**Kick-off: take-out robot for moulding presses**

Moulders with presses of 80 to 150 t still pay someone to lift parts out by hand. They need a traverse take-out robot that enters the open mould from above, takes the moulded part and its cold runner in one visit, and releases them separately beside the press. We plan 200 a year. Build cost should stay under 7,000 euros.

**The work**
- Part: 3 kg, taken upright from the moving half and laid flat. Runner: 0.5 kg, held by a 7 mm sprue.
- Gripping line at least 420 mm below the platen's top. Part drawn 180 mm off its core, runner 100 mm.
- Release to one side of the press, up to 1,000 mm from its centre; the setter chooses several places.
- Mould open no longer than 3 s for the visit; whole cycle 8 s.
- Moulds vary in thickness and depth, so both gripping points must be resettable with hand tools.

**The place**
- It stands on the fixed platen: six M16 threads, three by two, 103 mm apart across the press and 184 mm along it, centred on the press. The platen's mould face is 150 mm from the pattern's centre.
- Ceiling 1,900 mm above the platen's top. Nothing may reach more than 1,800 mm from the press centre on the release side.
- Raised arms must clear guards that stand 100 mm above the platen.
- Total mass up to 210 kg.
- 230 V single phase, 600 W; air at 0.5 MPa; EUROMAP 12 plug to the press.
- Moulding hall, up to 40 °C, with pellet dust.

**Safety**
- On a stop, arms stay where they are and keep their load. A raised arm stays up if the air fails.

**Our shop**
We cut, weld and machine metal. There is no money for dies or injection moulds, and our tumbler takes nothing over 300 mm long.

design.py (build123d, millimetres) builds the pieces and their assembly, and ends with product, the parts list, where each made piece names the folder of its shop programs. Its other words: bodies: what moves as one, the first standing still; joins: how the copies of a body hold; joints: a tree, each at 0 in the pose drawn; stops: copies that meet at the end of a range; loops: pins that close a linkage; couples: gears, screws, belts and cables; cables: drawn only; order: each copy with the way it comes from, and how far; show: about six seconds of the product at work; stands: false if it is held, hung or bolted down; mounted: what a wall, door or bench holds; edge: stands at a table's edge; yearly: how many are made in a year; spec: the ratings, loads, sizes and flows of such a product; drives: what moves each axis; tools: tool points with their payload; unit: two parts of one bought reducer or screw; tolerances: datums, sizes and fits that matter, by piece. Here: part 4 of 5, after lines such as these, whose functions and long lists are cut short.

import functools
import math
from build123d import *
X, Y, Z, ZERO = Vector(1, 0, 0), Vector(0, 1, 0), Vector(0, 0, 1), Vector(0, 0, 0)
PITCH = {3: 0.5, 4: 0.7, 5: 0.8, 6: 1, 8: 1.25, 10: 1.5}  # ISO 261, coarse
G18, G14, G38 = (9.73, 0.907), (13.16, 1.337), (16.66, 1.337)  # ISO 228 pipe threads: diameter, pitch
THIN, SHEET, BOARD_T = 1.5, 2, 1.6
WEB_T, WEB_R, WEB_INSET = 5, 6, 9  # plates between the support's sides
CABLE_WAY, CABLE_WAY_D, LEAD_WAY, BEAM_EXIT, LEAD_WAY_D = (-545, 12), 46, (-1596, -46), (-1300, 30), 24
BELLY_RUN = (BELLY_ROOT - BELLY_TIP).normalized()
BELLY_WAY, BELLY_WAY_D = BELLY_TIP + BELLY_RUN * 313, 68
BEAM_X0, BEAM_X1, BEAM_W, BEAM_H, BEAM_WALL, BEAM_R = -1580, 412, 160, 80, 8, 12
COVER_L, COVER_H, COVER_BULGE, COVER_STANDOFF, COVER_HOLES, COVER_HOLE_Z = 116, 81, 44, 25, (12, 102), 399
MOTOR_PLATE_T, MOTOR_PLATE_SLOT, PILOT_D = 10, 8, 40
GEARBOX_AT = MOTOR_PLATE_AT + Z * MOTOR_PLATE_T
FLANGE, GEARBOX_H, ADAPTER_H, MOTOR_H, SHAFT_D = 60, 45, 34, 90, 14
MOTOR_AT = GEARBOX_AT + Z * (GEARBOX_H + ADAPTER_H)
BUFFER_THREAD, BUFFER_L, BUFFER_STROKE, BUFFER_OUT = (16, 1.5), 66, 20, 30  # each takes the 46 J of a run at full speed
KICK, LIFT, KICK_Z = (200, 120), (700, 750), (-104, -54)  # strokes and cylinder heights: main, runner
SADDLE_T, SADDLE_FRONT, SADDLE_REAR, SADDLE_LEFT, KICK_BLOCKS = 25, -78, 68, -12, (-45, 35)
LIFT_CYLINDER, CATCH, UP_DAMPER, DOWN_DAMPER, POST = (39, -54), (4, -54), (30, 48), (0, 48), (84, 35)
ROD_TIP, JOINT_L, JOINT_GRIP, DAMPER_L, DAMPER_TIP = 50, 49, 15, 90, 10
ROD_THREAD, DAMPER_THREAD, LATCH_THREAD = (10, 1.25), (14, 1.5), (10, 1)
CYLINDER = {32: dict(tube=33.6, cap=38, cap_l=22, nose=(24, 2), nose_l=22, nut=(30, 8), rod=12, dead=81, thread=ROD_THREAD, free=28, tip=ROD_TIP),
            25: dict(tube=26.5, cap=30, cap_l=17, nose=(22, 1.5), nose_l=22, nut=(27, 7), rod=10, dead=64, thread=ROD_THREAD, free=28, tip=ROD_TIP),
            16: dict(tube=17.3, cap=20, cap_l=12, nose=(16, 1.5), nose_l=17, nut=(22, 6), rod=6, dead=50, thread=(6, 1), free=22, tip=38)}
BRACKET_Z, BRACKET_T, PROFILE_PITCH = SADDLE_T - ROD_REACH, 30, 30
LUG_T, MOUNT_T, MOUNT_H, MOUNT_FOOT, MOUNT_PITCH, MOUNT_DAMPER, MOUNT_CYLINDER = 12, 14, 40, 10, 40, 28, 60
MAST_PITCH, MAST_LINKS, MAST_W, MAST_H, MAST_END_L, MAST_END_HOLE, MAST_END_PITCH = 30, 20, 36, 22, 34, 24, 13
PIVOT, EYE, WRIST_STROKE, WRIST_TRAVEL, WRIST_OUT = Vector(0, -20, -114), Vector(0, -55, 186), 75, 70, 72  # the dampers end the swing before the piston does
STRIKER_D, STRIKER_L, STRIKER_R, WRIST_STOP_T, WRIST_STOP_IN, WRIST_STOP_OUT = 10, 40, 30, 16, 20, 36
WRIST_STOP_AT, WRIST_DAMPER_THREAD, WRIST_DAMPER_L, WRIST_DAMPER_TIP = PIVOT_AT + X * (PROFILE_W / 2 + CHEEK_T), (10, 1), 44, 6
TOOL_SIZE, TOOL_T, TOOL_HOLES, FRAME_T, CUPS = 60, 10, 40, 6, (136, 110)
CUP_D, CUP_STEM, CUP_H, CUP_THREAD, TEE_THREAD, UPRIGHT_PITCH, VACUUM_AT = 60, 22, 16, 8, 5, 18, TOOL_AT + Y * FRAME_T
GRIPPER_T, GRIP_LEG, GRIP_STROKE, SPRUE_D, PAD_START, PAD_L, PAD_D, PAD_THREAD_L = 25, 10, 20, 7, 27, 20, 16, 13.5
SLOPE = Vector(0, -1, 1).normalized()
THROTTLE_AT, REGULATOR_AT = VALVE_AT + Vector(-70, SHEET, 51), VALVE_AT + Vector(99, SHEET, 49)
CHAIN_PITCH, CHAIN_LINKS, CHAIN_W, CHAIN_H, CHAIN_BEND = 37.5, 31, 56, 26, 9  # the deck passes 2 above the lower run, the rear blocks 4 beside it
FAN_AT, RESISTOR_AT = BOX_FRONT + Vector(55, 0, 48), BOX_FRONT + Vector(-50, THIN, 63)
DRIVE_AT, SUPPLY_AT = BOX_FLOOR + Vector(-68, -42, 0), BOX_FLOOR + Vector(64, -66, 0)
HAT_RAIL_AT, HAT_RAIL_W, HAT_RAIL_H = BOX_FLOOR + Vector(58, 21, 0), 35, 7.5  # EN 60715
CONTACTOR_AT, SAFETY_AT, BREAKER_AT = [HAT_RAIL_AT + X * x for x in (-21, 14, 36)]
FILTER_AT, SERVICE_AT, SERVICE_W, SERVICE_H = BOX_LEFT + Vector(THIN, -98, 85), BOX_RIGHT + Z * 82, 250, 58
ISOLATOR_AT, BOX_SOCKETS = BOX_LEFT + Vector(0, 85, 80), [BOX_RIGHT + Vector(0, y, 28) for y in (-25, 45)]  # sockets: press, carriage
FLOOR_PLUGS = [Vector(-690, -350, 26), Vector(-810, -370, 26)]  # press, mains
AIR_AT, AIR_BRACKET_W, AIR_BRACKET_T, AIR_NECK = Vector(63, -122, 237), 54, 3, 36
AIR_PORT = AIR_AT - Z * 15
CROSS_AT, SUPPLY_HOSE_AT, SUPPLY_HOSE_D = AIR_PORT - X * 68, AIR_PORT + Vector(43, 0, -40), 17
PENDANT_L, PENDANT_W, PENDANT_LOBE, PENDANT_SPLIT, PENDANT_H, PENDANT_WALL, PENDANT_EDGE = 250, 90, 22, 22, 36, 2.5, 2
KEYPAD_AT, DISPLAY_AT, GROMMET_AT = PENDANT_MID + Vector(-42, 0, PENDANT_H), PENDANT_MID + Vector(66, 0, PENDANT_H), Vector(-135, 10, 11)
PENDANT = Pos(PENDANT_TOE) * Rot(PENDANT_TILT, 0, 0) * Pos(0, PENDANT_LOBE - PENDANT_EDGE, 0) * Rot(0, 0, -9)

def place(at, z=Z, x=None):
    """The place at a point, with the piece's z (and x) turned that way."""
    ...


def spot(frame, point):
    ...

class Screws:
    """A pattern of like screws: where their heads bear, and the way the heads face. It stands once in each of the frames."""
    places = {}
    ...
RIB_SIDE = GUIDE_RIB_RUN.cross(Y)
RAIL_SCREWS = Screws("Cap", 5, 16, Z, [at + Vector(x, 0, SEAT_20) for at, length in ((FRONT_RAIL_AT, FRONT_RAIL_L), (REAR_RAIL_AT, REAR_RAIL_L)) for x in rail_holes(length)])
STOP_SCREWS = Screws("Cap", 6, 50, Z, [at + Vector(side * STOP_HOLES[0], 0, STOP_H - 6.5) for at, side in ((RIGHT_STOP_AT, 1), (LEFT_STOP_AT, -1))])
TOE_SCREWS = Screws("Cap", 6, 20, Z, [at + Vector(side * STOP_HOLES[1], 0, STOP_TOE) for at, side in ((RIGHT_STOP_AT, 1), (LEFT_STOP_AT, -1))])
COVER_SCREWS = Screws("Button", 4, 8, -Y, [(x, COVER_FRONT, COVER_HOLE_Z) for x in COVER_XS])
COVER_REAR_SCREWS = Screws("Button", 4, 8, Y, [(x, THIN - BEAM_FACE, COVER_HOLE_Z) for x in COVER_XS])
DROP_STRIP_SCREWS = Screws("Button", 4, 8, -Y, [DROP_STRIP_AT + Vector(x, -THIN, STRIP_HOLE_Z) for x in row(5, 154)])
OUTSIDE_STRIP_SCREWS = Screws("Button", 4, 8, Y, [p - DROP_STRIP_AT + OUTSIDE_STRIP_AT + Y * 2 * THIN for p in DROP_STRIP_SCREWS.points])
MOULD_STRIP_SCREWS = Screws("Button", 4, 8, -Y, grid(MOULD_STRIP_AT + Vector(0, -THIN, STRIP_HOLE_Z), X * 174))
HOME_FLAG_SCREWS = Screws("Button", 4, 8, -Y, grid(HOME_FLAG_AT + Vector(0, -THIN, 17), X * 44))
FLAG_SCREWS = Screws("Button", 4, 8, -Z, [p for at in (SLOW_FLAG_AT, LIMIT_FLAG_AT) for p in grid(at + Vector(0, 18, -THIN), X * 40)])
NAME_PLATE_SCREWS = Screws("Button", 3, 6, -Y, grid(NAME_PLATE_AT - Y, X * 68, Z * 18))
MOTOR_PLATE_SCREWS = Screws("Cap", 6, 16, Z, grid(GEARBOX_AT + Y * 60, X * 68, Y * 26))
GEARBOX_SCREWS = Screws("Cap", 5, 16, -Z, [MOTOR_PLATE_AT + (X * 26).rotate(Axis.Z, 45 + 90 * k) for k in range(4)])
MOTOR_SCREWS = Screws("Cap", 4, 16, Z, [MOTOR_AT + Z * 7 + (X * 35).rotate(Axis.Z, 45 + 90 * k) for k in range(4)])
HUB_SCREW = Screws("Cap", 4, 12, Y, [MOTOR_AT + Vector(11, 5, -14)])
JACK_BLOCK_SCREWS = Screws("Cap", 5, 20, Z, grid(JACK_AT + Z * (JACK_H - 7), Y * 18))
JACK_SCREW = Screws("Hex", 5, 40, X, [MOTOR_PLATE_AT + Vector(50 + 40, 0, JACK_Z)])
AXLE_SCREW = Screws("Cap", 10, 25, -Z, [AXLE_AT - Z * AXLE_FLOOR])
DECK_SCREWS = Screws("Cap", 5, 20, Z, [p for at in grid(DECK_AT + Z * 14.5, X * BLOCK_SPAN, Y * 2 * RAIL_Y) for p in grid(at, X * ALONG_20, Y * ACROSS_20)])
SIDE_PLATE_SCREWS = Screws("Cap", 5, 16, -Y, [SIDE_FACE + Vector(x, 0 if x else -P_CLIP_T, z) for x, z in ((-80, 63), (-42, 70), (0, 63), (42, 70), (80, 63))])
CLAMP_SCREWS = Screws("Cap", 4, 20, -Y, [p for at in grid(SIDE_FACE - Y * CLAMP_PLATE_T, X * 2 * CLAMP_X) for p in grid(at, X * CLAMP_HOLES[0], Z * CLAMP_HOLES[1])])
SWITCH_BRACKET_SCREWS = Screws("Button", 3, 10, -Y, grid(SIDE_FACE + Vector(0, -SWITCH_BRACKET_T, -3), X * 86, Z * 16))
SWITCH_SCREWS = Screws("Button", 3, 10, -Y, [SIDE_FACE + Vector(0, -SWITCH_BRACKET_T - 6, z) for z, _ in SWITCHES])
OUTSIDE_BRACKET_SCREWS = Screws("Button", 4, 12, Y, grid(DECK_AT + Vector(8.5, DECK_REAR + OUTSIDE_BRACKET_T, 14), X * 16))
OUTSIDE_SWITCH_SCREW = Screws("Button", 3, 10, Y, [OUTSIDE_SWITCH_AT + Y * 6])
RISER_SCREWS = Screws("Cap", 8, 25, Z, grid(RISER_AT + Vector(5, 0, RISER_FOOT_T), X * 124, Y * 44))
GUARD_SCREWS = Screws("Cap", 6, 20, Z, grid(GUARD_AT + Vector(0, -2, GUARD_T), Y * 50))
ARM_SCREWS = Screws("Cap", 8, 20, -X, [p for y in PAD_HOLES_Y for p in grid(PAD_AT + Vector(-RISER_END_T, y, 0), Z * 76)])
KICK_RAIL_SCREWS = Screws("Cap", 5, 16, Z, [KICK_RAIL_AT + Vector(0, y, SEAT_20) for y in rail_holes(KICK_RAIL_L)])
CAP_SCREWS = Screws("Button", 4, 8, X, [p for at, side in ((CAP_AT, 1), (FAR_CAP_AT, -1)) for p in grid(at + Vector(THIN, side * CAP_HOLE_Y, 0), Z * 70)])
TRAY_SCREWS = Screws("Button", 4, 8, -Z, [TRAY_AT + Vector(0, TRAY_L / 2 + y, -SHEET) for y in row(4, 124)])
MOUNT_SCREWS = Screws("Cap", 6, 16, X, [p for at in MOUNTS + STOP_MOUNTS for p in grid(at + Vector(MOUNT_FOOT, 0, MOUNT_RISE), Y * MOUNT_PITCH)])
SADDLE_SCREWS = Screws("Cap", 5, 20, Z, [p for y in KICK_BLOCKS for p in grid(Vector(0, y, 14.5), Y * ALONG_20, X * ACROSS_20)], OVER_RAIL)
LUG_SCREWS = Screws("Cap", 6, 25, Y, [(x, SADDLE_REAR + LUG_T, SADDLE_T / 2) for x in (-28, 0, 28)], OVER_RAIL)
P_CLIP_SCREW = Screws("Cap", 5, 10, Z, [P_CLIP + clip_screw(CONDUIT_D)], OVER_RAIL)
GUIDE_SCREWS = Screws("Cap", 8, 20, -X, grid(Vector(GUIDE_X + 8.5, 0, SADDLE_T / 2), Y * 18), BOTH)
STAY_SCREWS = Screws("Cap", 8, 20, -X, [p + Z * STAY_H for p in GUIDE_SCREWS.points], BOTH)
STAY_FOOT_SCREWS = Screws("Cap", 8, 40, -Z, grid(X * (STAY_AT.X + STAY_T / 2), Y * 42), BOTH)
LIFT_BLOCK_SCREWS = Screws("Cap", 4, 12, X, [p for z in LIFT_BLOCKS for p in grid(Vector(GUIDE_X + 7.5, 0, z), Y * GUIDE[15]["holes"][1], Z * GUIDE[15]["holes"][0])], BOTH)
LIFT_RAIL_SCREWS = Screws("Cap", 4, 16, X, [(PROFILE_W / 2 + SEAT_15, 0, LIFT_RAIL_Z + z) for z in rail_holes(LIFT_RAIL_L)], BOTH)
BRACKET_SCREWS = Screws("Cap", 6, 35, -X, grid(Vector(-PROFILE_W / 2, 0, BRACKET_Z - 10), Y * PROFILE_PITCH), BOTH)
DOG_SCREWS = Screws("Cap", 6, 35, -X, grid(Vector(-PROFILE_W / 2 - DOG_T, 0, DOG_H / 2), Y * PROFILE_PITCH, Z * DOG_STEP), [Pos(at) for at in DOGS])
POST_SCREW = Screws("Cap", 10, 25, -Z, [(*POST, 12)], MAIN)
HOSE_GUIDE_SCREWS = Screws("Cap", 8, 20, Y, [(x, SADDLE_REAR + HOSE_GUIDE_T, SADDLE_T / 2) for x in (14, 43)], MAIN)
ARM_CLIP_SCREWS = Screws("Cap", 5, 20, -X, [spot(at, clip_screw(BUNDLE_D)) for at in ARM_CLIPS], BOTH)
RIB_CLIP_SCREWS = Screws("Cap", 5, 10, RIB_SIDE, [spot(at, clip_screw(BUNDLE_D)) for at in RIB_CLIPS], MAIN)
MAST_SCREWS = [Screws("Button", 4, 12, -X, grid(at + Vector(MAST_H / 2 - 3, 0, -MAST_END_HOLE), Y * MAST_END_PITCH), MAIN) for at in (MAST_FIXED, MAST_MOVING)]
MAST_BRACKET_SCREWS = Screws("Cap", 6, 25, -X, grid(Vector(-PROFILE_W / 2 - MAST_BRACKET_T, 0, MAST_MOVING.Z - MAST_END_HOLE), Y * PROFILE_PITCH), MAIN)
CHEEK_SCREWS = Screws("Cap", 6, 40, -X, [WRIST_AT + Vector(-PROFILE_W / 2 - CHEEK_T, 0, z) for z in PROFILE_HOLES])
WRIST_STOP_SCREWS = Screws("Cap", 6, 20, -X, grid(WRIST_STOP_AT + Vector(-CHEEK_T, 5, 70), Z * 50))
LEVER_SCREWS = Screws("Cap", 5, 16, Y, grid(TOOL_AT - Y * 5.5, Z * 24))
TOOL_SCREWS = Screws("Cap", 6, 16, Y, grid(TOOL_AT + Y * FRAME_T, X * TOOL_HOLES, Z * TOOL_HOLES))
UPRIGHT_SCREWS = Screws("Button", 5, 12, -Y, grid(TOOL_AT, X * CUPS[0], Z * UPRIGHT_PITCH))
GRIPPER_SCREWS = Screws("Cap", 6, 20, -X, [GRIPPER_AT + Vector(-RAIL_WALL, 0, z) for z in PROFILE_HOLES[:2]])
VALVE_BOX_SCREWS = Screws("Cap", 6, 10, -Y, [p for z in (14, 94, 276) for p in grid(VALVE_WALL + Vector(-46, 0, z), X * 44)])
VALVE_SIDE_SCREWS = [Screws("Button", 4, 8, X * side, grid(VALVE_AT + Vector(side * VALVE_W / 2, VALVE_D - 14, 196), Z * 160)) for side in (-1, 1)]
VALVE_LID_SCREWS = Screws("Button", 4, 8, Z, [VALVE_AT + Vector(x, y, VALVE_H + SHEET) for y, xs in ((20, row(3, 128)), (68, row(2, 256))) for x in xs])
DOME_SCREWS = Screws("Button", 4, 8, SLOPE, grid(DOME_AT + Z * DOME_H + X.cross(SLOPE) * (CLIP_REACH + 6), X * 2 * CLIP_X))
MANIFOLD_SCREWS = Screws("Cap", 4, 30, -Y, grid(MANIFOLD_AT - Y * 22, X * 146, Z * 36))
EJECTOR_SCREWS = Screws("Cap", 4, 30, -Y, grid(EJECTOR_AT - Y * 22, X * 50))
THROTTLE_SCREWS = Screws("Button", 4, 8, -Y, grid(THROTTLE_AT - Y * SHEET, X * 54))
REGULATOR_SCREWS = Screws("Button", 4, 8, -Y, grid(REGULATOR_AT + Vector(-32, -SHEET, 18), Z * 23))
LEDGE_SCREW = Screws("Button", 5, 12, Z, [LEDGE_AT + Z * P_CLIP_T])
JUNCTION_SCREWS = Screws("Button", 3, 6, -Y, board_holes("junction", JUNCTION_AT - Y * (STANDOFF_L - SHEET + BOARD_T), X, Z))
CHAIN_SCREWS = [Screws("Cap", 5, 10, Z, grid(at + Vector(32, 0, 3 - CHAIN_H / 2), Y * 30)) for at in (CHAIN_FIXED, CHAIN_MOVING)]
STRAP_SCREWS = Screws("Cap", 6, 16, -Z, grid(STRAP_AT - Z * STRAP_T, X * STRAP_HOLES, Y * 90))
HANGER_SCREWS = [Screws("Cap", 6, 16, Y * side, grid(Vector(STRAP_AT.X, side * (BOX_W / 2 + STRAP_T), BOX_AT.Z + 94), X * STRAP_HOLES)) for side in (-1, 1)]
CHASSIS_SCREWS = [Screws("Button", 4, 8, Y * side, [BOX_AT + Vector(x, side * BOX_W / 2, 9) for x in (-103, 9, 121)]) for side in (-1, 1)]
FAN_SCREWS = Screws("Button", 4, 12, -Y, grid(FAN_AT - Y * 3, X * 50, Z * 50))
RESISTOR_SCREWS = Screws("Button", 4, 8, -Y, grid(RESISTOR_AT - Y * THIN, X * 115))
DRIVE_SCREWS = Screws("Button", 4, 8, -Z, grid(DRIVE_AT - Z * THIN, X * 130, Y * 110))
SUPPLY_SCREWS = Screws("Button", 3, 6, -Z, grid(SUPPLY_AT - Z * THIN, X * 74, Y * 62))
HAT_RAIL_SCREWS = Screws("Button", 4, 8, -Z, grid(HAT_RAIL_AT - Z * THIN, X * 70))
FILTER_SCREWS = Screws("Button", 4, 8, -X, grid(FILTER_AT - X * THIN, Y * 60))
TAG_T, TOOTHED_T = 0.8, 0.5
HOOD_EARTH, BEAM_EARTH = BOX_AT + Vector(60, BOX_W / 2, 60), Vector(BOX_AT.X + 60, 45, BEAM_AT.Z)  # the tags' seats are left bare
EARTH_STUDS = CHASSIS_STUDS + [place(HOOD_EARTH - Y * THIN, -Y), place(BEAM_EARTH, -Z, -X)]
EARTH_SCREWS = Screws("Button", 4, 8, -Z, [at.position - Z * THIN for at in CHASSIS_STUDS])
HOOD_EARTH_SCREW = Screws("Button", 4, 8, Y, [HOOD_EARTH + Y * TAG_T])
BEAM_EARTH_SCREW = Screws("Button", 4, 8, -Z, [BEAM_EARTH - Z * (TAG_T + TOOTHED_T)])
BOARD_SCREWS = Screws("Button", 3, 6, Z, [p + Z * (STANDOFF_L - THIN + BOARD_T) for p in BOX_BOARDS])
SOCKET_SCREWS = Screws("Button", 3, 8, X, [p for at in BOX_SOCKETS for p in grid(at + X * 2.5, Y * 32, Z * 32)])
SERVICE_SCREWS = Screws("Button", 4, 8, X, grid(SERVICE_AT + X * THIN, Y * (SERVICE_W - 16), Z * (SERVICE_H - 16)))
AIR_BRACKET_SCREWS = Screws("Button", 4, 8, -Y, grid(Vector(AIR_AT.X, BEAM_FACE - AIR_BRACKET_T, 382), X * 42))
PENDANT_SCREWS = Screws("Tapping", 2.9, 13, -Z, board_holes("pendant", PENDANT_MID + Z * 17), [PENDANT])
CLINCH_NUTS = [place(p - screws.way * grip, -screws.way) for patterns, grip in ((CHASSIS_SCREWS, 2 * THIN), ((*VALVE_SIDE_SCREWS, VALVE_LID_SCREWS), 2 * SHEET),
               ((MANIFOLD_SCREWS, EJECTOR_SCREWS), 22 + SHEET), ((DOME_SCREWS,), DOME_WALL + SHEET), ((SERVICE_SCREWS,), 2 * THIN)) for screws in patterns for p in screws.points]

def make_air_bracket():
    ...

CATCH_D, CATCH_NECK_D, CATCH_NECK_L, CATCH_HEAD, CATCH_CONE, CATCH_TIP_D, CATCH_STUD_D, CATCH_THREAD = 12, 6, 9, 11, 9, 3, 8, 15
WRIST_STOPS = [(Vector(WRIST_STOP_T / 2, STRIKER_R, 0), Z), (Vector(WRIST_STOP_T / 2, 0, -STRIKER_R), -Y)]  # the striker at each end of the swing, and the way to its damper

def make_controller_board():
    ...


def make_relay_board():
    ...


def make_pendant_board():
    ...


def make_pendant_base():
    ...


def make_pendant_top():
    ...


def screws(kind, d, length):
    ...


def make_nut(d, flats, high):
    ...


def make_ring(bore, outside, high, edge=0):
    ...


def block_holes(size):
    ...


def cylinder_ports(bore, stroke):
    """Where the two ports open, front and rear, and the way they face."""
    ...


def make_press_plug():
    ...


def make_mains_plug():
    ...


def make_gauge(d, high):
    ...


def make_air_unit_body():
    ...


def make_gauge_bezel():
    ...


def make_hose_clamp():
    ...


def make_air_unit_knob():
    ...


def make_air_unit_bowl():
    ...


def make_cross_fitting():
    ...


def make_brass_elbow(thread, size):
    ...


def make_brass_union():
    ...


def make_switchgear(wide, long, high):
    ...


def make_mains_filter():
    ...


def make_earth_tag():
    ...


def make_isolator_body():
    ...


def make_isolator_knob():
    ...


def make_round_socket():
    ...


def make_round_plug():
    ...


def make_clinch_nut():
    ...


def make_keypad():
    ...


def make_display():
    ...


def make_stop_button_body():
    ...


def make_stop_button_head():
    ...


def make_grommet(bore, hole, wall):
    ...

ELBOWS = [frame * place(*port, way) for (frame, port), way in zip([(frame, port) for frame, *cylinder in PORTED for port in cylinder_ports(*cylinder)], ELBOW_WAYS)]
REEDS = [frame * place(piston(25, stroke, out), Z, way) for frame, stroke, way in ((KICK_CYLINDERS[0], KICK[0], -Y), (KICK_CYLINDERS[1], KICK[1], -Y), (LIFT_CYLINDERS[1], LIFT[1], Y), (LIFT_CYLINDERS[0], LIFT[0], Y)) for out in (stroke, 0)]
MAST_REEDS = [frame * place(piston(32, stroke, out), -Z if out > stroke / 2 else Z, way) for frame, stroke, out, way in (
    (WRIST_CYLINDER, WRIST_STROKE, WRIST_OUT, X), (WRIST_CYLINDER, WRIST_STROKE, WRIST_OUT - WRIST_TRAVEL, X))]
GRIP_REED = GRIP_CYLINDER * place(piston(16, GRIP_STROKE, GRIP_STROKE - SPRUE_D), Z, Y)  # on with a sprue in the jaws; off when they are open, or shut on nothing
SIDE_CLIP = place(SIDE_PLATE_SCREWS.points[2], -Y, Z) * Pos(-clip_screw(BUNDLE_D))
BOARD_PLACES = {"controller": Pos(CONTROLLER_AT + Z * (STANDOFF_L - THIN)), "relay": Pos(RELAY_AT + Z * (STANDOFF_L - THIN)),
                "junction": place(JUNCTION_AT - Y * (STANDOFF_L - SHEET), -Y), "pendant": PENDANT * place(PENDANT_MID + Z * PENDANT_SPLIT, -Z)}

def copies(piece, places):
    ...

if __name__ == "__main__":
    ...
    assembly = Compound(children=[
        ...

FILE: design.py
        Pos(SAFETY_AT + Z * HAT_RAIL_H) * make_switchgear(22.5, 90, 86),  # Safety relay-1
        Pos(BREAKER_AT + Z * HAT_RAIL_H) * make_switchgear(18, 80, 68),  # Breaker-1
        Pos(FILTER_AT) * make_mains_filter(),  # Mains filter-1
        *copies(make_earth_tag(), EARTH_STUDS + [place(HOOD_EARTH, Y, -X)]),  # Earth tag
        *copies(make_ring(4.3, 8, TOOTHED_T), [at * Pos(0, 0, TAG_T) for at in EARTH_STUDS]),  # Toothed washer
        *copies(make_nut(4, 7, 3.2), [at * Pos(0, 0, TAG_T + TOOTHED_T) for at in EARTH_STUDS[:-1]] + [p + Z * (THIN + 1) for p in HAT_RAIL_SCREWS.points]),  # Nut M4
        *copies(make_nut(3, 5.5, 2.4), [place(p - X * (2.5 + THIN), -X) for p in SOCKET_SCREWS.points]),  # Nut M3
        BOARD_PLACES["controller"] * make_controller_board(),  # Controller board-1
        BOARD_PLACES["relay"] * make_relay_board(),  # Relay board-1
        place(ISOLATOR_AT, -X) * make_isolator_body(),  # Main switch-1
        place(ISOLATOR_AT, -X) * make_isolator_knob(),  # Main switch knob-1
        place(BOX_SOCKETS[0], X) * make_round_socket(),  # Interlock socket-1
        place(BOX_SOCKETS[0], X) * make_round_plug(),  # Interlock plug-1
        place(BOX_SOCKETS[1], X) * make_round_socket(),  # Round socket-1
        place(BOX_SOCKETS[1], X) * make_round_plug(),  # Round plug-1
        Pos(FLOOR_PLUGS[0]) * make_press_plug(),  # Press plug-1
        place(FLOOR_PLUGS[1], -Y) * make_mains_plug(),  # Mains plug-1
        *copies(make_clinch_nut(), CLINCH_NUTS),  # Clinch nut

        Pos(AIR_AT) * make_air_bracket(),  # Air bracket-1
        Pos(AIR_AT) * make_air_unit_body(),  # Air unit body-1
        Pos(AIR_AT + Z * 14) * make_air_unit_knob(),  # Air unit knob-1
        Pos(AIR_AT - Z * 64) * make_air_unit_bowl(),  # Air unit bowl-1
        Pos(AIR_AT + Z * AIR_BRACKET_T) * make_ring(AIR_NECK, 44, 8, 0.8),  # Air unit nut-1
        place(AIR_AT + Vector(0, -28, -20), -Y) * make_gauge_bezel(),  # Gauge bezel-1
        place(AIR_AT + Vector(0, -29, -20), -Y) * make_gauge(22, 8),  # Air unit gauge-1
        Pos(CROSS_AT) * make_cross_fitting(),  # Cross fitting-1
        *copies(make_brass_elbow(G14, 14), [place(CROSS_AT + way * 20, way, -X) for way in (Z, -Z)]),  # Brass elbow
        place(CROSS_AT - X * 20, -X) * make_brass_union(),  # Brass union-1
        place(AIR_PORT + X * 28, X, -Z) * make_brass_elbow(G38, 22),  # Inlet elbow-1
        place(SUPPLY_HOSE_AT - Z * 6, -Z, -Y) * make_hose_clamp(),  # Hose clamp-1

        PENDANT * make_pendant_base(),  # Pendant base-1
        PENDANT * make_pendant_top(),  # Pendant top-1
        BOARD_PLACES["pendant"] * make_pendant_board(),  # Pendant board-1
        PENDANT * Pos(KEYPAD_AT) * make_keypad(),  # Keypad-1
        PENDANT * Pos(DISPLAY_AT) * make_display(),  # Display-1
        PENDANT * Pos(0, 0, PENDANT_H) * make_stop_button_body(),  # Stop button body-1
        PENDANT * Pos(0, 0, PENDANT_H) * make_stop_button_head(),  # Stop button head-1
        PENDANT * Pos(0, 0, PENDANT_H - PENDANT_WALL - 4) * make_ring(16, 20, 4),  # Stop button nut-1
        PENDANT * place(GROMMET_AT, -Y) * make_grommet(6.2, 10, PENDANT_WALL),  # Grommet-1

        *screws("Button", 3, 6),  # Button screw M3x6
        *screws("Button", 3, 8),  # Button screw M3x8
        *screws("Button", 3, 10),  # Button screw M3x10
        *screws("Button", 4, 8),  # Button screw M4x8
        *screws("Button", 4, 12),  # Button screw M4x12
        *screws("Button", 5, 12),  # Button screw M5x12
        *screws("Cap", 4, 12),  # Cap screw M4x12
        *screws("Cap", 4, 16),  # Cap screw M4x16
        *screws("Cap", 4, 20),  # Cap screw M4x20
        *screws("Cap", 4, 30),  # Cap screw M4x30
        *screws("Cap", 5, 10),  # Cap screw M5x10
        *screws("Cap", 5, 16),  # Cap screw M5x16
        *screws("Cap", 5, 20),  # Cap screw M5x20
        *screws("Cap", 6, 10),  # Cap screw M6x10
        *screws("Cap", 6, 16),  # Cap screw M6x16
        *screws("Cap", 6, 20),  # Cap screw M6x20
        *screws("Cap", 6, 25),  # Cap screw M6x25
        *screws("Cap", 6, 35),  # Cap screw M6x35
        *screws("Cap", 6, 40),  # Cap screw M6x40
        *screws("Cap", 6, 50),  # Cap screw M6x50
        *screws("Cap", 8, 20),  # Cap screw M8x20
        *screws("Cap", 8, 25),  # Cap screw M8x25
        *screws("Cap", 8, 40),  # Cap screw M8x40
        *screws("Cap", 10, 25),  # Cap screw M10x25
        *screws("Hex", 5, 40),  # Hex screw M5x40
        *screws("Tapping", 2.9, 13),  # Tapping screw 2.9x13
    ])


# ---------------------------------------------------------------- pieces

WHITE, YELLOW, GREY, BLACK = "#e4e7e8 paint", "#dba428 paint", "#55585e paint", "black plastic"
STEEL, SHEET_STEEL, PLATED, ALUMINIUM = "mild steel S235", "steel DC01", "galvanised steel DX51D", "aluminium 6061-T6"
STRONG_STEEL = "structural steel S355"


def made(material, finish, *names):
    return {name: {"folder": name.lower().replace(" ", "_"), "material": material, "finish": finish} for name in names}


def bought(name, material, finish, grams, *threads, **more):
    return {"bought": name, "material": material, "finish": finish, "grams": grams, **({"threads": list(threads)} if threads else {}), **more}


def thread(male, size, start, way, length):
    d, pitch = size if isinstance(size, tuple) else (size, PITCH[size])
    return {"male": male, "d": d, "pitch": pitch, "from": list(Vector(start)), "to": list(Vector(start) + way * length)}


def sockets(pattern, origin, grip, past=2):
    """The tapped holes of a bought part, for screws that first pass through so much."""
    return [thread(False, pattern.d, p - origin - pattern.way * grip, -pattern.way, pattern.length + past - grip) for p in pattern.points]


def air_cylinder(name, bore, stroke, mount="nose"):
    size = CYLINDER[bore]
    nose = [thread(True, size["nose"], ZERO, Z, size["nose_l"])] if mount == "nose" else []
    title = f"air cylinder {bore} x {stroke}, {mount} mounted, magnetic piston, {round(0.15 * math.pi * bore ** 2)} N at 6 bar"
    ports = [thread(False, G18, at, -way, 6.5) for at, way in cylinder_ports(bore, stroke) if bore > 16]
    return {f"{name} cylinder": bought(title, "stainless steel 304 and aluminium", "aluminium", round(0.26 * bore ** 2 + 0.02 * bore * stroke), *nose, *ports),
            f"{name} rod": bought(title, "stainless steel", "chrome", round(0.0062 * size["rod"] ** 2 * (stroke + 120)), thread(True, size["thread"], Z * size["free"], Z, size["tip"] - size["free"]))}


def nose_nut(bore, grams):
    size = CYLINDER[bore]
    return bought("cylinder nose nut M{} x {}".format(*size["nose"]), "steel", "zinc steel", grams, thread(False, size["nose"], ZERO, Z, size["nut"][1]))


GUIDE_20, GUIDE_15 = "profile rail and carriage 20, standard, cut to length, 17.8 kN", "profile rail and carriage 15, standard, 980 long, 11.4 kN"
GEARBOX = "planetary gearbox 60 mm frame, 10:1, 40 N m, for belt drives: long nose with tapered roller bearings, plain shaft 16 x 32, 1500 N radial at its middle"
SERVO, MAST_CHAIN = "AC servo motor 60 mm, 230 V 400 W, 1.27 N m, 3000 rpm, 2500-line encoder", "drag chain 36 x 22, pitch 30, radius 38, 20 links, with end brackets"
CHAIN, AIR_UNIT = "drag chain 56 x 26, pitch 37.5, 31 links, with end brackets", "filter-regulator G3/8, 10 bar, with bowl guard"
STOP_BUTTON, ISOLATOR = "emergency stop button 16 mm, 24 mm head, twist release, 3 NC, positive opening", "rotary main switch 2-pole, 230 V 16 A, 22 mm mounting"
CONNECTOR, CUP = "keyed circular connector, 37 pins, 5 A, female flange socket and male plug", "vacuum suction cup 60 mm, flat, silicone, on M8 stem with side barb, 115 N"
INTERLOCK = "keyed circular connector, 20 pins, 500 V 10 A, male flange socket and female plug"  # it mates with neither half of the other
STANDARD = {"Cap": "ISO4762 M", "Button": "ISO7380 M", "Hex": "ISO4017 M", "Tapping": "TAPPING "}

PIECES = {
    **made(STEEL, WHITE, "Base plate", "Column", "Gusset", "Shelf plate", "Support side", "Support belly", "Support back", "Beam", "End stop",
           "Riser foot", "Riser front", "Riser rear", "Riser end", "Riser top", "Riser rib", "Arm pad", "Cross arm"),
    **made(STRONG_STEEL, WHITE, "Box strap"),
    **made(STRONG_STEEL, "zinc steel", "Switch bracket"),
    **made(STEEL, "#b4b7ba paint", "Hose post"),
    **made(STEEL, "#54463f paint", "Guard foot", "Guard post"),
    **made(STEEL, "zinc steel", "Clamp plate", "Air bracket", "Wrist lever", "Outside bracket", "Mast chain bracket"),
    **made(SHEET_STEEL, YELLOW, "Idler cover skirt", "Idler cover top", "Motor cover skirt", "Motor cover top", "Arm cap", "Arm cap cheek"),
    **made(SHEET_STEEL, WHITE, "Hose tray", "Valve box back", "Valve box front", "Valve box lid", "Dome clip", "Box hood", "Box chassis", "Service lid"),
    **made(STRONG_STEEL, GREY, "Hose guide", "Hose guide rib", "Mast chain tab"),
    **made(PLATED, "zinc steel", "Drop zone strip", "Mould zone strip", "Home flag", "Slow flag", "Limit flag"),
    **made(ALUMINIUM, "aluminium", "Motor plate", "Jack block", "Idler", "Deck", "Side plate", "Belt clamp", "Cylinder bracket", "Stop bracket", "Main saddle", "Runner saddle", "Main lug", "Runner lug",
           "Guide plate", "Guide stay", "Rod bracket", "Stop dog", "Wrist cheek", "Wrist stop", "Tool plate", "Cup bar", "Cup upright", "Gripper frame"),
    **made("aluminium 5052-H32", "aluminium", "Name plate"),
    **made("aluminium 6063-T6", "aluminium", "Arm profile"),
    **made("steel C45", "blackened steel", "Idler axle", "Catch stud", "Wrist pin", "Gripper pad"),
    **made("phosphor bronze", "bronze", "Wrist bush"),
    **made("ABS", "#dba428 plastic", "Dome"),
    **made("PA12", "#d6d5c4 plastic", "Pendant base", "Pendant top"),
    **made("FR4", "green plastic", "Controller board", "Relay board", "Junction board", "Pendant board"),
    "Front rail": bought(GUIDE_20, "bearing steel", "ground steel", 3710),
    "Rear rail": bought(GUIDE_20, "bearing steel", "ground steel", 3710),
    "Kick rail": bought(GUIDE_20, "bearing steel", "ground steel", 1900),
    "Rail block": bought(GUIDE_20, "bearing steel", "#2f7a5c plastic", 300, *[thread(False, 5, p, -Z, 6) for p in block_holes(20)]),
    "Lift rail": bought(GUIDE_15, "bearing steel", "ground steel", 1420),
    "Lift block": bought(GUIDE_15, "bearing steel", "ground steel", 180, *[thread(False, 4, p, -Z, 5) for p in block_holes(15)]),
    "Buffer": bought("hydraulic shock absorber M16 x 1.5, 20 stroke, 60 J in an emergency stop", "steel", "blackened steel", 100, thread(True, BUFFER_THREAD, ZERO, -Z, BUFFER_L)),
    "Cover standoff": bought("male-female hexagon standoff M4 x 25 + 8", "brass", "nickel", 8, thread(True, 4, ZERO, -Z, 8), thread(False, 4, Z * COVER_STANDOFF, -Z, 9)),
    "Gearbox case": bought(GEARBOX, "steel", "#8b8d8e paint", 760, *sockets(GEARBOX_SCREWS, GEARBOX_AT, MOTOR_PLATE_T, 4)),
    "Gearbox adapter": bought(GEARBOX, "aluminium", "black paint", 250, *sockets(MOTOR_SCREWS, MOTOR_AT - Z * ADAPTER_H, 7)),
    "Gearbox input": bought(GEARBOX, "steel", "ground steel", 120, *sockets(HUB_SCREW, MOTOR_AT, 5.75)),
    "Gearbox output": bought(GEARBOX, "steel", "ground steel", 330),
    "Motor stator": bought(SERVO, "aluminium", "aluminium", 980),
    "Motor rotor": bought(SERVO, "steel", "ground steel", 400),
    "Motor encoder": bought(SERVO, "PBT", BLACK, 110),
    "Locking bush": bought("keyless shaft clamp (locking bush) 16 x 32 x 17, self-centring, 80 N m", "steel C45", "ground steel", 70),
    "Drive pulley": bought("timing pulley HTD 8M, 28 teeth, 25 mm belt, bore 32 H8", "aluminium 6061", "aluminium", 240),
    "Belt": bought("timing belt HTD 8M, 25 wide, polyurethane with steel cords, 3936 long", "polyurethane rubber", "#ddd6b0 plastic", 620, flexible=True),
    "Bearing inner ring": {"bought": "BEARING 6002"},
    "Bearing outer ring": {"bought": "BEARING 6002"},
    "Circlip": bought("shaft circlip DIN 471 15 x 1, groove 14.3 x 1.1", "spring steel", "blackened steel", 1, flexible=True),
    "Proximity switch": bought("inductive proximity switch, block type, 24 V, 5 mm", "PBT", "#e2c040 plastic", 20),
    **air_cylinder("Main kick", 25, KICK[0]), **air_cylinder("Runner kick", 25, KICK[1]), **air_cylinder("Main lift", 25, LIFT[0]), **air_cylinder("Runner lift", 25, LIFT[1]),
    **air_cylinder("Wrist", 32, WRIST_STROKE, "eye"), **air_cylinder("Gripper", 16, GRIP_STROKE),
    "Latch cylinder": bought("locking air cylinder 10 x 5, spring-extended, M10 x 1 nose", "brass", "nickel", 28, thread(True, LATCH_THREAD, ZERO, Z, 7)),
    "Latch pin": bought("locking air cylinder 10 x 5, spring-extended, M10 x 1 nose", "hardened steel", "ground steel", 9),
    "Floating joint": bought("floating rod joint M10 x 1.25", "steel", "blackened steel", 130, thread(True, ROD_THREAD, ZERO, -Z, LUG_T), thread(False, ROD_THREAD, Z * JOINT_L, -Z, JOINT_GRIP + 2)),
    "Damper": bought("hydraulic shock absorber M14 x 1.5, 16 stroke, 20 J, with fixed stop", "steel", "blackened steel", 90, thread(True, DAMPER_THREAD, Z * -DAMPER_TIP, -Z, DAMPER_L)),
    "Damper nut": bought("lock nut M14 x 1.5, 19 across flats", "steel", "zinc steel", 7, thread(False, DAMPER_THREAD, ZERO, Z, 6)),
    "Wrist damper": bought("hydraulic shock absorber M10 x 1, 5 stroke, 5 J, with fixed stop", "steel", "blackened steel", 22, thread(True, WRIST_DAMPER_THREAD, Z * -WRIST_DAMPER_TIP, -Z, WRIST_DAMPER_L)),
    "Wrist damper nut": bought("lock nut M10 x 1, 13 across flats", "steel", "zinc steel", 2, thread(False, WRIST_DAMPER_THREAD, ZERO, Z, 4)),
    "Nose nut": nose_nut(25, 15), "Gripper nose nut": nose_nut(16, 11),
    "Speed elbow": bought("push-in elbow G1/8 with exhaust throttle, 6 mm tube, 10 bar", "PBT and brass", BLACK, 18, thread(True, G18, ZERO, -Z, 6)),
    "Main lift elbow": bought("push-in elbow G1/8 with exhaust throttle, 8 mm tube, 475 L/min, 10 bar", "PBT and brass", BLACK, 22, thread(True, G18, ZERO, -Z, 6)),
    "Wrist elbow": bought("push-in elbow G1/8 with exhaust throttle, 4 mm tube, 10 bar", "PBT and brass", BLACK, 18, thread(True, G18, ZERO, -Z, 6)),
    "Reed switch": bought("reed switch 24 V on spring clip for 25 mm cylinder", "PBT", BLACK, 8),
    "Mast reed switch": bought("reed switch 24 V on spring clip for 32 mm cylinder", "PBT", BLACK, 9),
    "Grip reed switch": bought("reed switch 24 V on spring clip for 16 mm cylinder", "PBT", BLACK, 7),
    "Main hose tie": bought("cable tie 200 x 4", "PA6", BLACK, 1, flexible=True),
    "Runner hose tie": bought("cable tie 150 x 4", "PA6", BLACK, 1, flexible=True),
    "Chain tie": bought("cable tie 120 x 4", "PA6", BLACK, 1, flexible=True),
    "Conduit clip": bought("P-clip for 28 mm conduit, M5", "PA6", BLACK, 4),
    "Lead clip": bought("P-clip for a 14 mm bundle, M5", "PA6", BLACK, 2),
    "Hose clamp": bought("worm-drive hose clip 12 to 20", "stainless steel", "zinc steel", 10),
    "Rod clevis": bought("rod clevis DIN 71752 10 x 40, M10 x 1.25", "steel", "zinc steel", 115, thread(False, ROD_THREAD, Z * 60, -Z, 20)),
    "Crank pin": bought("clevis pin 10 x 24, grooved", "steel", "zinc steel", 17),
    "Eye pin": bought("clevis pin 8 x 36, grooved", "steel", "zinc steel", 16),
    "Crank clip": {"bought": "DIN6799 8"},
    "Eye clip": {"bought": "DIN6799 6"},
    "Cup stem": bought(CUP, "brass", "nickel", 32, thread(True, CUP_THREAD, ZERO, -Z, FRAME_T)),
    "Vacuum tee": bought("five-way barbed hose tee on M5 stud", "brass", "nickel", 30, thread(True, TEE_THREAD, ZERO, -Z, FRAME_T - 0.5)),
    "Suction cup": bought(CUP, "silicone", "#c9c9c4 rubber", 10),
    "Valve manifold": bought("valve manifold, 24 V 2.5 W coils: five 5/3 closed-centre valves with pilot check valves, one 5/2 with two coils, one 3/2 with spring return, "
                             "lockable soft-start and dump valve with pressure switch, silencers", "aluminium", "aluminium", 2300),
    "Ejector": bought("vacuum ejector with 24 V solenoid valve, filter, silencer and vacuum switch", "PBT", BLACK, 130),
    "Throttle block": bought("flow control block, three needles, G1/8", "aluminium", "black paint", 230, *sockets(THROTTLE_SCREWS, THROTTLE_AT, SHEET)),
    "Grip regulator": bought("filter-regulator G1/4, 10 bar, with bracket", "zinc and PC", "#2c2d30 plastic", 320, thread(False, G18, Y * 20, Y, 8), *sockets(REGULATOR_SCREWS, REGULATOR_AT, SHEET)),
    "Grip gauge": bought("pressure gauge 37 mm, 10 bar, back entry G1/8", "steel", "white paint", 45, thread(True, G18, ZERO, -Z, 7)),
    "Gland": {"bought": "GLAND M16", "finish": BLACK},
    "Gland nut": bought("gland lock nut M16 x 1.5", "PA6", BLACK, 1, thread(False, (16, 1.5), ZERO, Z, 4)),
    "Chain anchor": bought(CHAIN, "PA6", "#77787a plastic", 25),
    "Chain driver": bought(CHAIN, "PA6", "#34353a plastic", 25),
    "Chain link": bought(CHAIN, "PA6", "#34353a plastic", 20),
    **{f"Mast chain {part}": bought(MAST_CHAIN, "PA6", "#34353a plastic", 10) for part in ("anchor", "driver", "link")},
    "Fan": bought("axial fan 60 x 60 x 25, 24 V 2 W", "PBT", BLACK, 55, *sockets(FAN_SCREWS, FAN_AT + Y * THIN, 3 + THIN)),
    "Fan filter": bought("fan guard with filter mat", "PBT", "#22242a plastic", 25),
    "Brake resistor": bought("braking resistor 100 ohm, aluminium housed", "aluminium", "aluminium", 140, *sockets(RESISTOR_SCREWS, RESISTOR_AT, THIN)),
    "Servo drive": bought("servo drive 230 V 400 W, 3.5 A, 10.5 A peak, with quick stop, safe torque off and dynamic brake", "aluminium and PC", "#3a3c40 plastic", 1100, *sockets(DRIVE_SCREWS, DRIVE_AT, THIN)),
    "Power supply": bought("enclosed power supply 24 V 50 W, 2.2 A, 99 x 82 x 30", "aluminium", "aluminium", 230, *sockets(SUPPLY_SCREWS, SUPPLY_AT, THIN)),
    "Contactor": bought("contactor 3-pole 9 A, 24 V coil, mirror contact, for 35 mm rail", "PA6", "#8a8c90 plastic", 190),
    "Safety relay": bought("safety relay 24 V, two channels, monitored reset, two contacts at once and two after 0.5 s, for 35 mm rail", "PA6", "#d8c438 plastic", 180),
    "Breaker": bought("circuit breaker 2-pole, 230 V 10 A, curve C, 18 wide, for 35 mm rail", "PA6", "white plastic", 220),
    "Hat rail": bought("top-hat rail EN 60715, 35 x 7.5, 92 long", "steel", "zinc steel", 32),
    "Mains filter": bought("mains filter 250 V 10 A", "steel", "zinc steel", 170, *sockets(FILTER_SCREWS, FILTER_AT, THIN)),
    "Earth tag": bought("ring terminal M4, bare, for the earth wire", "copper", "tin", 1),
    "Main switch": bought(ISOLATOR, "PA6", BLACK, 70, thread(False, (22, 1), Z * -THIN, -Z, 10)),
    "Main switch knob": bought(ISOLATOR, "PA6", "#d8c438 plastic", 25, thread(True, (22, 1), ZERO, -Z, 10)),
    **{f"{name} socket": bought(kind, "zinc", "#77797b paint", 55, thread(True, (33, 1.5), Z * 2.5, Z, 11.5)) for name, kind in (("Round", CONNECTOR), ("Interlock", INTERLOCK))},
    **{f"{name} plug": bought(kind, "zinc", "#55575a paint", 90, thread(False, (33, 1.5), Z * 5, Z, 9)) for name, kind in (("Round", CONNECTOR), ("Interlock", INTERLOCK))},
    "Press plug": bought("heavy-duty plug, 32 pins, EUROMAP 12", "aluminium", "#97999b paint", 290),
    "Mains plug": bought("industrial mains plug IEC 60309, 230 V 16 A, 2 poles and earth", "PA6", "#2f4f8f plastic", 130),
    "Lead plug": bought("in-line plug and socket for servo leads, 4 poles, keyed, with catch, 250 V 9 A", "PA6", "#e6e2d3 plastic", 5),

    "Encoder plug": bought("in-line plug and socket for signal leads, 9 poles, keyed, with catch", "PA6", "#e6e2d3 plastic", 5),
    "Clinch nut": {"bought": "CLINCH M4"},
    "Air unit body": bought(AIR_UNIT, "aluminium", "#b4b7ba paint", 380, thread(True, (AIR_NECK, 1.5), ZERO, Z, 14), thread(False, G18, (0, -28, -20), Y, 8),
                            thread(False, 10, Z * 14, -Z, 14), thread(False, (42, 2), Z * -64, Z, 10),
                            *[thread(False, G38, AIR_PORT - AIR_AT + X * 28 * side, X * -side, 11) for side in (-1, 1)]),
    "Air unit knob": bought(AIR_UNIT, "acetal", "#2c2d30 plastic", 60, thread(True, 10, ZERO, -Z, 12)),
    "Air unit bowl": bought(AIR_UNIT, "PC", "#1c2024 plastic", 90, thread(True, (42, 2), ZERO, Z, 9)),
    "Air unit nut": bought("panel nut M36 x 1.5", "acetal", BLACK, 5, thread(False, (AIR_NECK, 1.5), ZERO, Z, 8)),
    "Gauge bezel": bought("square bezel for a 22 mm gauge", "acetal", BLACK, 3),
    "Air unit gauge": bought("pressure gauge 22 mm, 10 bar, back entry G1/8", "steel", "white paint", 15, thread(True, G18, ZERO, -Z, 7)),
    "Cross fitting": bought("pipe cross G1/4 with G3/8 nipple", "malleable iron", "zinc steel", 140, thread(True, G38, X * 40, X, 10), *[thread(False, G14, way * 20, -way, 10) for way in (-X, Z, -Z)]),
    "Brass elbow": bought("compression elbow G1/4, 6 mm tube", "brass", "brass", 35, thread(True, G14, ZERO, -Z, 9)),
    "Brass union": bought("compression union G1/4, 10 mm tube", "brass", "brass", 28, thread(True, G14, ZERO, -Z, 9)),
    "Inlet elbow": bought("hose elbow G3/8 for 10 mm bore hose", "brass", "brass", 90, thread(True, G38, ZERO, -Z, 9)),
    "Keypad": bought("membrane keypad, 48 keys, the reset key on two tracks of its own, self-adhesive", "PET", "#c8c9c0 plastic", 14),
    "Display": bought("graphic LCD module 128 x 64, serial, 5 V", "glass", "#aab4ac plastic", 35),
    "Stop button body": bought(STOP_BUTTON, "PA6", "#d6d5c4 plastic", 5, thread(True, (16, 1), ZERO, -Z, 10)),
    "Stop button head": bought(STOP_BUTTON, "PA6", "red plastic", 6),
    "Stop button nut": bought("panel nut M16 x 1", "PA6", BLACK, 1, thread(False, (16, 1), ZERO, Z, 4)),
    "Grommet": bought("rubber grommet 10 mm hole, 6 mm cable", "rubber", "black rubber", 1, flexible=True),
    "Lead grommet": bought("rubber grommet 24 mm hole, 17 mm bore", "rubber", "black rubber", 2, flexible=True),
    **{f"{name} grommet": bought(f"rubber grommet {hole} mm hole, {wall} mm wall", "rubber", "black rubber", hole // 8, flexible=True)
       for name, hole, wall in (("Wall", LEAD_WAY_D, BEAM_WALL), ("Beam", CABLE_WAY_D, BEAM_WALL), ("Belly", BELLY_WAY_D, WEB_T))},
    "Toothed washer": bought("toothed lock washer DIN 6798 A 4.3", "spring steel", "zinc steel", 0.2),
    "Board standoff": {"bought": "STANDOFF M3x8"},
    "Dowel": {"bought": "ISO2338 8x20"},
    "Wrist striker": bought("hardened dowel pin 10 m6 x 40, steel, ISO 8734", "hardened steel, 60 HRC", "ground steel", 25),
    "Jack nut": {"bought": "ISO4032 M5"},
    "Set screw": {"bought": "ISO4026 M5x12"},
    "Rod nut": {"bought": "ISO4035 M10x1.25"},
    "Pad nut": {"bought": "ISO4035 M6"},
    "Nut M6": {"bought": "ISO7040 M6"},
    "Nut M5": {"bought": "ISO7040 M5"},
    "Nut M4": {"bought": "ISO4032 M4"},
    "Nut M3": {"bought": "ISO4032 M3"},
    **{f"{kind} screw {'' if kind == 'Tapping' else 'M'}{d}x{length}": {"bought": f"{STANDARD[kind]}{d}x{length}", "finish": "blackened steel"} for kind, d, length in Screws.places},
}
PIECES["Gripper pad"]["threads"] = [thread(False, CYLINDER[16]["thread"], ZERO, Z, PAD_THREAD_L)]
PIECES["Catch stud"]["threads"] = [thread(True, 8, Z * -3, -Z, CATCH_THREAD - 3)]
PIECES["Rod bracket"]["threads"] = [thread(False, 8, CATCH, -Z, BRACKET_T)]
PIECES["Cylinder bracket"]["threads"] = PIECES["Stop bracket"]["threads"] = [thread(False, DAMPER_THREAD, (MOUNT_DAMPER, -MOUNT_T / 2, 0), Y, MOUNT_T)]
PIECES["Main saddle"]["threads"] = PIECES["Runner saddle"]["threads"] = [thread(False, DAMPER_THREAD, at, Z, SADDLE_T) for at in (UP_DAMPER, DOWN_DAMPER)]
PIECES["Wrist stop"]["threads"] = [thread(False, WRIST_DAMPER_THREAD, at + way * WRIST_STOP_IN, way, WRIST_STOP_OUT - WRIST_STOP_IN) for at, way in WRIST_STOPS]

# ---------------------------------------------------------------- order of assembly; each step also says which body its copies belong to
# Screws, set screws and studs on the pulley, the carriage and all that it carries go in with medium thread-locker; pipe threads go in with sealant.

BODIES, JOINS = {"frame": []}, []


def some(piece, *numbers):
    return [f"{piece}-{k}" for k in numbers]


def put(body, names, way=None, travel=40, **more):
    """One step. Names without a number are single copies; body may be a list, one for each name."""
    names = [name if name.rpartition("-")[2].isdigit() or name[0] == "@" else f"{name}-1" for name in ([names] if isinstance(names, str) else names)]
    for name, owner in zip(names, [body] * len(names) if isinstance(body, str) else body):
        if name[0] != "@":
            BODIES.setdefault(owner, []).append(name)
    return {"put": names, **({"from": list(way), "travel": travel} if way is not None else {}), **more}


def screw_in(body, pattern, k=0, way=None):
    return put(body, pattern.copies[k], pattern.way if way is None else way, pattern.length + 20)


def group(name, steps, way, travel):
    return [{"group": name, "steps": steps}, put("", f"@{name}", way, travel)]


def joined(how, step, *others):
    JOINS.extend([name, other, how] for name in step["put"] for other in others)
    return step


def weld(body, names, way, *others):
    return joined("weld", put(body, names, way), *others)


def clinch_in(body, sheet, *numbers):
    return [joined("press", put(body, f"Clinch nut-{n}", CLINCH_NUTS[n - 1].z_axis.direction, 8), sheet) for n in numbers]


def earth_stud(n):
    return [put("frame", f"{piece}-{n}", EARTH_STUDS[n - 1].z_axis.direction, 10) for piece in ("Earth tag", "Toothed washer", "Nut M4")]


def clip_on(body, reed, at, cylinder):
    return joined("snap", put(body, reed, at.x_axis.direction, 25), f"{cylinder} cylinder-1")


def reed_steps(pair, cylinder):
    return [clip_on(CYLINDER_BODIES[cylinder], f"Reed switch-{k + 1}", REEDS[k], cylinder) for k in (2 * pair, 2 * pair + 1)]


def slide_steps(k, name):
    """The kick slide and upright arm number k, with their cylinders, dampers and latch."""
    n, slide, arm = k + 1, f"{name.lower()} slide", f"{name.lower()} arm"
    post = [put(slide, "Hose post", Z), screw_in(slide, POST_SCREW)] if name == "Main" else []
    return [
        *group(f"{slide} saddle", [put(slide, f"{name} saddle"), *post,
                                   *group(f"{slide} guide", [put(slide, f"Guide plate-{n}"), put(slide, some("Lift block", 2 * n - 1, 2 * n), -X), screw_in(slide, LIFT_BLOCK_SCREWS, k)], -X, 90),
                                   screw_in(slide, GUIDE_SCREWS, k), put(slide, f"Guide stay-{n}", Z, 140), screw_in(slide, STAY_FOOT_SCREWS, k), screw_in(slide, STAY_SCREWS, k)], Z, 100),
        screw_in(slide, SADDLE_SCREWS, k),
        put(["carriage", slide], [f"{name} kick cylinder", f"{name} kick rod"], path=[[0, -60, 0], [20, 0, 10], [60, 0, 0]]), *reed_steps(k, f"{name} kick"),
        put("carriage", f"Nose nut-{n}", Y, 40), put(slide, f"Rod nut-{n}", Y, 25), put(slide, f"Floating joint-{n}", Y, 25),
        put(slide, f"{name} lug", Y, 25), screw_in(slide, LUG_SCREWS, k),
        put(slide, f"Conduit clip-{n}", Z), screw_in(slide, P_CLIP_SCREW, k),
        put([slide, arm], [f"{name} lift cylinder", f"{name} lift rod"], Z, 200), put(slide, f"Nose nut-{n + 2}", -Z, 45),
        put(arm, f"Rod nut-{n + 2}", -Z, 30), put(arm, f"Floating joint-{n + 2}", -Z, 30),
        put(slide, some("Damper", n + 4, n + 6), Z, 110), put(slide, some("Damper nut", n + 4, n + 6), Z, 80),
        *group(arm, [put(arm, f"Arm profile-{n}"), put(arm, f"Lift rail-{n}", X), screw_in(arm, LIFT_RAIL_SCREWS, k)], Z, 450),
        *group(f"{arm} bracket", [put(arm, f"Rod bracket-{n}"), put(arm, f"Catch stud-{n}", Z)], -Z, 340), screw_in(arm, BRACKET_SCREWS, k),
        joined("glue", put(arm, some("Dowel", 2 * n + 1, 2 * n + 2), -X, 36), f"Rod bracket-{n}"),  # m6 in H7 through holes, with retaining compound
        put([slide, f"{name.lower()} latch"], [f"Latch cylinder-{n}", f"Latch pin-{n}"], -X, 20),
        put(arm, f"Stop dog-{n}", -X), screw_in(arm, DOG_SCREWS, k),
    ]


PENDANT_UP = spot(PENDANT, Z) - PENDANT.position
CYLINDER_BODIES = {"Main kick": "carriage", "Runner kick": "carriage", "Main lift": "main slide", "Runner lift": "runner slide", "Wrist": "wrist cylinder"}
ELBOW_COPIES = some("Speed elbow", 1, 2, 3, 4) + some("Main lift elbow", 1, 2) + some("Speed elbow", 5, 6)
LINKS, MAST_BODIES = [f"link {k + 1}" for k in range(CHAIN_LINKS)], [f"mast link {k + 1}" for k in range(MAST_LINKS)]
ORDER = [
    # The pedestal and beam: one MIG weldment
    put("frame", "Base plate"), weld("frame", "Column", Z, "Base plate-1"), weld("frame", some("Gusset", 1, 2, 3, 4), Z, "Base plate-1", "Column-1"),
    weld("frame", "Shelf plate", Z, "Column-1"), weld("frame", "Support side-1", Z, "Shelf plate-1"),
    weld("frame", ["Support belly", "Support back"], Y, "Support side-1", "Shelf plate-1"),
    weld("frame", "Support side-2", Y, "Support belly-1", "Support back-1", "Shelf plate-1"), weld("frame", "Beam", Z, "Support side-1", "Support side-2"),
    put("frame", ["Wall grommet-1", "Beam grommet-1"], -Z, 15), put("frame", "Beam grommet-2", Z, 15), put("frame", "Belly grommet", Y.cross(BELLY_RUN), 15),
    # Guides and stops; each rail is held against its datum shoulder while its screws are tightened
    put("frame", ["Front rail", "Rear rail"], Z), screw_in("frame", RAIL_SCREWS),
    put("carriage", some("Rail block", 1, 2), X, 720), put("carriage", some("Rail block", 3, 4), X, 580),
    put("frame", some("End stop", 1, 2), Z), screw_in("frame", STOP_SCREWS), screw_in("frame", TOE_SCREWS),
    # Traverse drive
    *group("idler", [put("idler", "Idler"), put(["frame", "idler"], ["Bearing inner ring-2", "Bearing outer ring-2"], -Z), put(["frame", "idler"], ["Bearing inner ring-1", "Bearing outer ring-1"], -Z),
                     put("frame", "Idler axle", -Z), put("frame", "Circlip", Z, 10)], Z, 90), screw_in("frame", AXLE_SCREW),
    *group("gearmotor", [put("frame", "Motor plate"), put(["frame", "frame", "rotor", "pulley"], ["Gearbox case", "Gearbox adapter", "Gearbox input", "Gearbox output"], Z, 60),
                         screw_in("frame", GEARBOX_SCREWS), put(["frame", "rotor", "frame"], ["Motor stator", "Motor rotor", "Motor encoder"], Z), put("frame", MOTOR_SCREWS.copies[0], Z, 130), screw_in("rotor", HUB_SCREW),
                         *group("drive pulley", [put("pulley", "Drive pulley"), joined("clamp", put("pulley", "Locking bush", -Z), "Drive pulley-1", "Gearbox output-1")], -Z, 50)], Z, 60),
    screw_in("frame", MOTOR_PLATE_SCREWS), put("frame", "Belt", in_place="threaded"),
    *group("jack", [put("frame", JACK_SCREW.copies[0]), put("frame", "Jack nut", -X, 45), put("frame", "Jack block", -X, 45)], Z, 30), screw_in("frame", JACK_BLOCK_SCREWS),
    # Carriage, riser and cross arm
    put("carriage", "Belt clamp", -Z, 50), put("carriage", "Deck", Z), screw_in("carriage", DECK_SCREWS), put("carriage", "Buffer-1", X, 75), put("carriage", "Buffer-2", -X, 75),
    put("carriage", "Side plate", -Y), put("carriage", "Lead clip-7", -Y), screw_in("carriage", SIDE_PLATE_SCREWS), put("carriage", some("Clamp plate", 1, 2), -Y), screw_in("carriage", CLAMP_SCREWS),
    *group("riser", [put("carriage", "Riser foot"), weld("carriage", "Riser rib", Z, "Riser foot-1"), weld("carriage", "Riser end", X, "Riser foot-1"),
                     weld("carriage", "Riser front", -Y, "Riser foot-1", "Riser end-1"), weld("carriage", "Riser rear", Y, "Riser foot-1", "Riser end-1"),
                     weld("carriage", "Riser top", Z, "Riser front-1", "Riser rear-1", "Riser end-1")], Z, 40),
    joined("glue", put("carriage", some("Dowel", 7, 8), Z, 30), "Deck-1"), screw_in("carriage", RISER_SCREWS), put("carriage", "Wall grommet-2", -Y, 15),
    *group("cross arm", [put("carriage", "Cross arm"), weld("carriage", "Arm pad", -X, "Cross arm-1"), put("carriage", "Hose tray", -Z), screw_in("carriage", TRAY_SCREWS),
                         put("carriage", "Kick rail", Z), screw_in("carriage", KICK_RAIL_SCREWS),
                         put("carriage", some("Cylinder bracket", 1, 2) + some("Stop bracket", 1, 2), X, 20), screw_in("carriage", MOUNT_SCREWS),
                         put("carriage", some("Damper", 1, 2), -Y, 90), put("carriage", some("Damper nut", 1, 2), -Y, 25),
                         put("carriage", some("Damper", 3, 4), Y, 90), put("carriage", some("Damper nut", 3, 4), Y, 25)], X, 40),
    screw_in("carriage", ARM_SCREWS), joined("press", put("carriage", some("Dowel", 1, 2), -X, 30), "Arm pad-1"),
    *group("guard", [put("carriage", "Guard foot"), weld("carriage", "Guard post", Z, "Guard foot-1")], -X, 80), screw_in("carriage", GUARD_SCREWS),
    put("runner slide", "Rail block-7", Y, 860), put("runner slide", "Rail block-8", Y, 780), put("main slide", "Rail block-5", Y, 570), put("main slide", "Rail block-6", Y, 490),
    # Slides and arms
    *slide_steps(0, "Main"), *slide_steps(1, "Runner"),
    *group("hose guide", [put("main slide", "Hose guide"), weld("main slide", "Hose guide rib", Y, "Hose guide-1"), weld("main slide", "Mast chain tab", -Y, "Hose guide-1"),
                          put("main slide", some("Lead clip", 5, 6), RIB_SIDE), screw_in("main slide", RIB_CLIP_SCREWS)], Y, 60), screw_in("main slide", HOSE_GUIDE_SCREWS),  # its rib is stitch welded from both sides
    put("main arm", "Mast chain bracket", -X), screw_in("main arm", MAST_BRACKET_SCREWS), put("main arm", some("Lead clip", 1, 2, 3, 4), -X), screw_in("main arm", ARM_CLIP_SCREWS),
    put("runner arm", some("Lead clip", 8, 9, 10, 11), -X), screw_in("runner arm", ARM_CLIP_SCREWS, 1),
    put("main slide", "Mast chain anchor", -X), screw_in("main slide", MAST_SCREWS[0]), put("main arm", "Mast chain driver", -X), screw_in("main arm", MAST_SCREWS[1]),
    *[put(link, f"Mast chain link-{k + 1}", in_place="opened") for k, link in enumerate(MAST_BODIES)],
    # Wrist, cup frame and gripper
    *group("left cheek", [put("main arm", "Wrist cheek-1"), joined("press", put("main arm", "Wrist bush-1", X, 15), "Wrist cheek-1")], -X, 30),
    *group("lever", [put("wrist", "Wrist lever"), joined("press", put("wrist", "Wrist striker", X), "Wrist lever-1"),
                     put("wrist", "Wrist pin", X), put("wrist", "Set screw", -Z, 20), put("wrist", "Tool plate", Y), screw_in("wrist", LEVER_SCREWS)], X, 30),
    *group("right cheek", [put("main arm", "Wrist cheek-2"), joined("press", put("main arm", "Wrist bush-2", -X, 15), "Wrist cheek-2"),
                           *group("wrist stop", [put("main arm", "Wrist stop"), *[put("main arm", f"{piece}-{k + 1}", way) for k, (_, way) in enumerate(WRIST_STOPS) for piece in ("Wrist damper", "Wrist damper nut")]], X, 20),
                           screw_in("main arm", WRIST_STOP_SCREWS)], X, 25),
    screw_in("main arm", CHEEK_SCREWS), put("main arm", some("Nut M6", 1, 2, 3), X, 15),
    *group("wrist drive", [put(["wrist cylinder", "wrist rod"], ["Wrist cylinder", "Wrist rod"]), put("wrist rod", "Rod nut-5", -Z, 30), put("wrist rod", "Rod clevis", -Z, 30)], -Y, 50),
    put("main arm", "Eye pin", -X, 45), put("main arm", "Eye clip", -Y, 15), put("wrist rod", "Crank pin", -X, 35), put("wrist rod", "Crank clip", -Y, 15),
    *group("cup frame", [put("wrist", "Cup bar"), put("wrist", some("Cup upright", 1, 2), Y), screw_in("wrist", UPRIGHT_SCREWS), put("wrist", "Vacuum tee", Y),
                         *[put("wrist", [f"Cup stem-{n}", f"Suction cup-{n}"], Y) for n in (1, 2, 3, 4)]], Y, 30), screw_in("wrist", TOOL_SCREWS),
    *group("gripper", [put("runner arm", "Gripper frame"), put(["runner arm", "gripper"], ["Gripper cylinder", "Gripper rod"], -X, 50), put("runner arm", "Gripper nose nut", path=[[32, 0, 0], [0, 0, -40]]),
                       put("gripper", "Pad nut", path=[[17, 0, 0], [0, 0, -40]]), put("gripper", "Gripper pad", path=[[14, 0, 0], [0, 0, -40]]),
                       clip_on("runner arm", "Grip reed switch", GRIP_REED, "Gripper")], -Z, 80), screw_in("runner arm", GRIPPER_SCREWS),
    *[put(body, ELBOW_COPIES[k], ELBOWS[k].z_axis.direction, 10) for n, body in zip(range(4), CYLINDER_BODIES.values()) for k in (2 * n, 2 * n + 1)],
    put("wrist cylinder", some("Wrist elbow", 1, 2), -Y, 10),
    *reed_steps(2, "Runner lift"), *reed_steps(3, "Main lift"), *[clip_on("wrist cylinder", f"Mast reed switch-{k + 1}", MAST_REEDS[k], "Wrist") for k in (0, 1)],
    joined("tie", put("main slide", some("Main hose tie", 1, 2), in_place="tied"), "Main lift cylinder-1"),
    joined("tie", put("runner slide", some("Runner hose tie", 1, 2, 3), in_place="tied"), "Runner lift cylinder-1"),
    *[step for n, way in ((1, -Y), (2, Y)) for step in group(f"arm cap {n}", [put("carriage", f"Arm cap-{n}"), weld("carriage", f"Arm cap cheek-{n}", X, f"Arm cap-{n}")], way, 60)],
    screw_in("carriage", CAP_SCREWS),
    # Valve box
    *group("valve panel", [put("carriage", "Valve box back"), joined("press", put("carriage", some("Board standoff", 1, 2, 3, 4), Y, 15), "Valve box back-1"),
                           *clinch_in("carriage", "Valve box back-1", *range(7, 22)),
                           put("carriage", "Conduit clip-3", -Z), put("carriage", "Conduit clip-4", Z), screw_in("carriage", LEDGE_SCREW), put("carriage", "Nut M5", -Z, 15),
                           put("carriage", ["Valve manifold", "Ejector", "Junction board"], -Y, 90), screw_in("carriage", MANIFOLD_SCREWS), screw_in("carriage", EJECTOR_SCREWS),
                           screw_in("carriage", JUNCTION_SCREWS)], -Y, 40), screw_in("carriage", VALVE_BOX_SCREWS),
    put("carriage", "Valve box lid", Z), screw_in("carriage", VALVE_LID_SCREWS), put("carriage", "Gland-1", Z, 20), put("carriage", "Gland nut-1", -Z, 10),
    *group("valve front", [put("carriage", "Valve box front"),
                           *[step for n in (1, 2) for step in group(f"dome clip {n}", [put("carriage", f"Dome clip-{n}"),  # its nut is pressed in before it is folded
                               joined("press", put("carriage", f"Clinch nut-{21 + n}", path=[list(SLOPE * -1.5), list(X * 20)]), f"Dome clip-{n}")], -Y, 40)],
                           put("carriage", ["Throttle block", "Grip regulator"], Y, 90), screw_in("carriage", THROTTLE_SCREWS), screw_in("carriage", REGULATOR_SCREWS),
                           put("carriage", "Grip gauge", -Y)], -Y, 100),
    *[screw_in("carriage", pattern) for pattern in VALVE_SIDE_SCREWS], put("carriage", "Dome", -Y, 60), screw_in("carriage", DOME_SCREWS),
    # Drag chain: each link's cheeks are sprung open over the pins of the last
    put("frame", "Chain anchor", Z), screw_in("frame", CHAIN_SCREWS[0]), put("carriage", "Chain driver", Z), screw_in("carriage", CHAIN_SCREWS[1]),
    *[put(link, f"Chain {link.replace(' ', '-')}", in_place="opened") for link in LINKS],
    joined("tie", put("frame", "Chain tie-1", in_place="tied"), "Chain anchor-1"), joined("tie", put("carriage", "Chain tie-2", in_place="tied"), "Chain driver-1"),
    # Flags, strips, switches and air unit
    put("frame", ["Slow flag", "Limit flag"], -Z), screw_in("frame", FLAG_SCREWS),
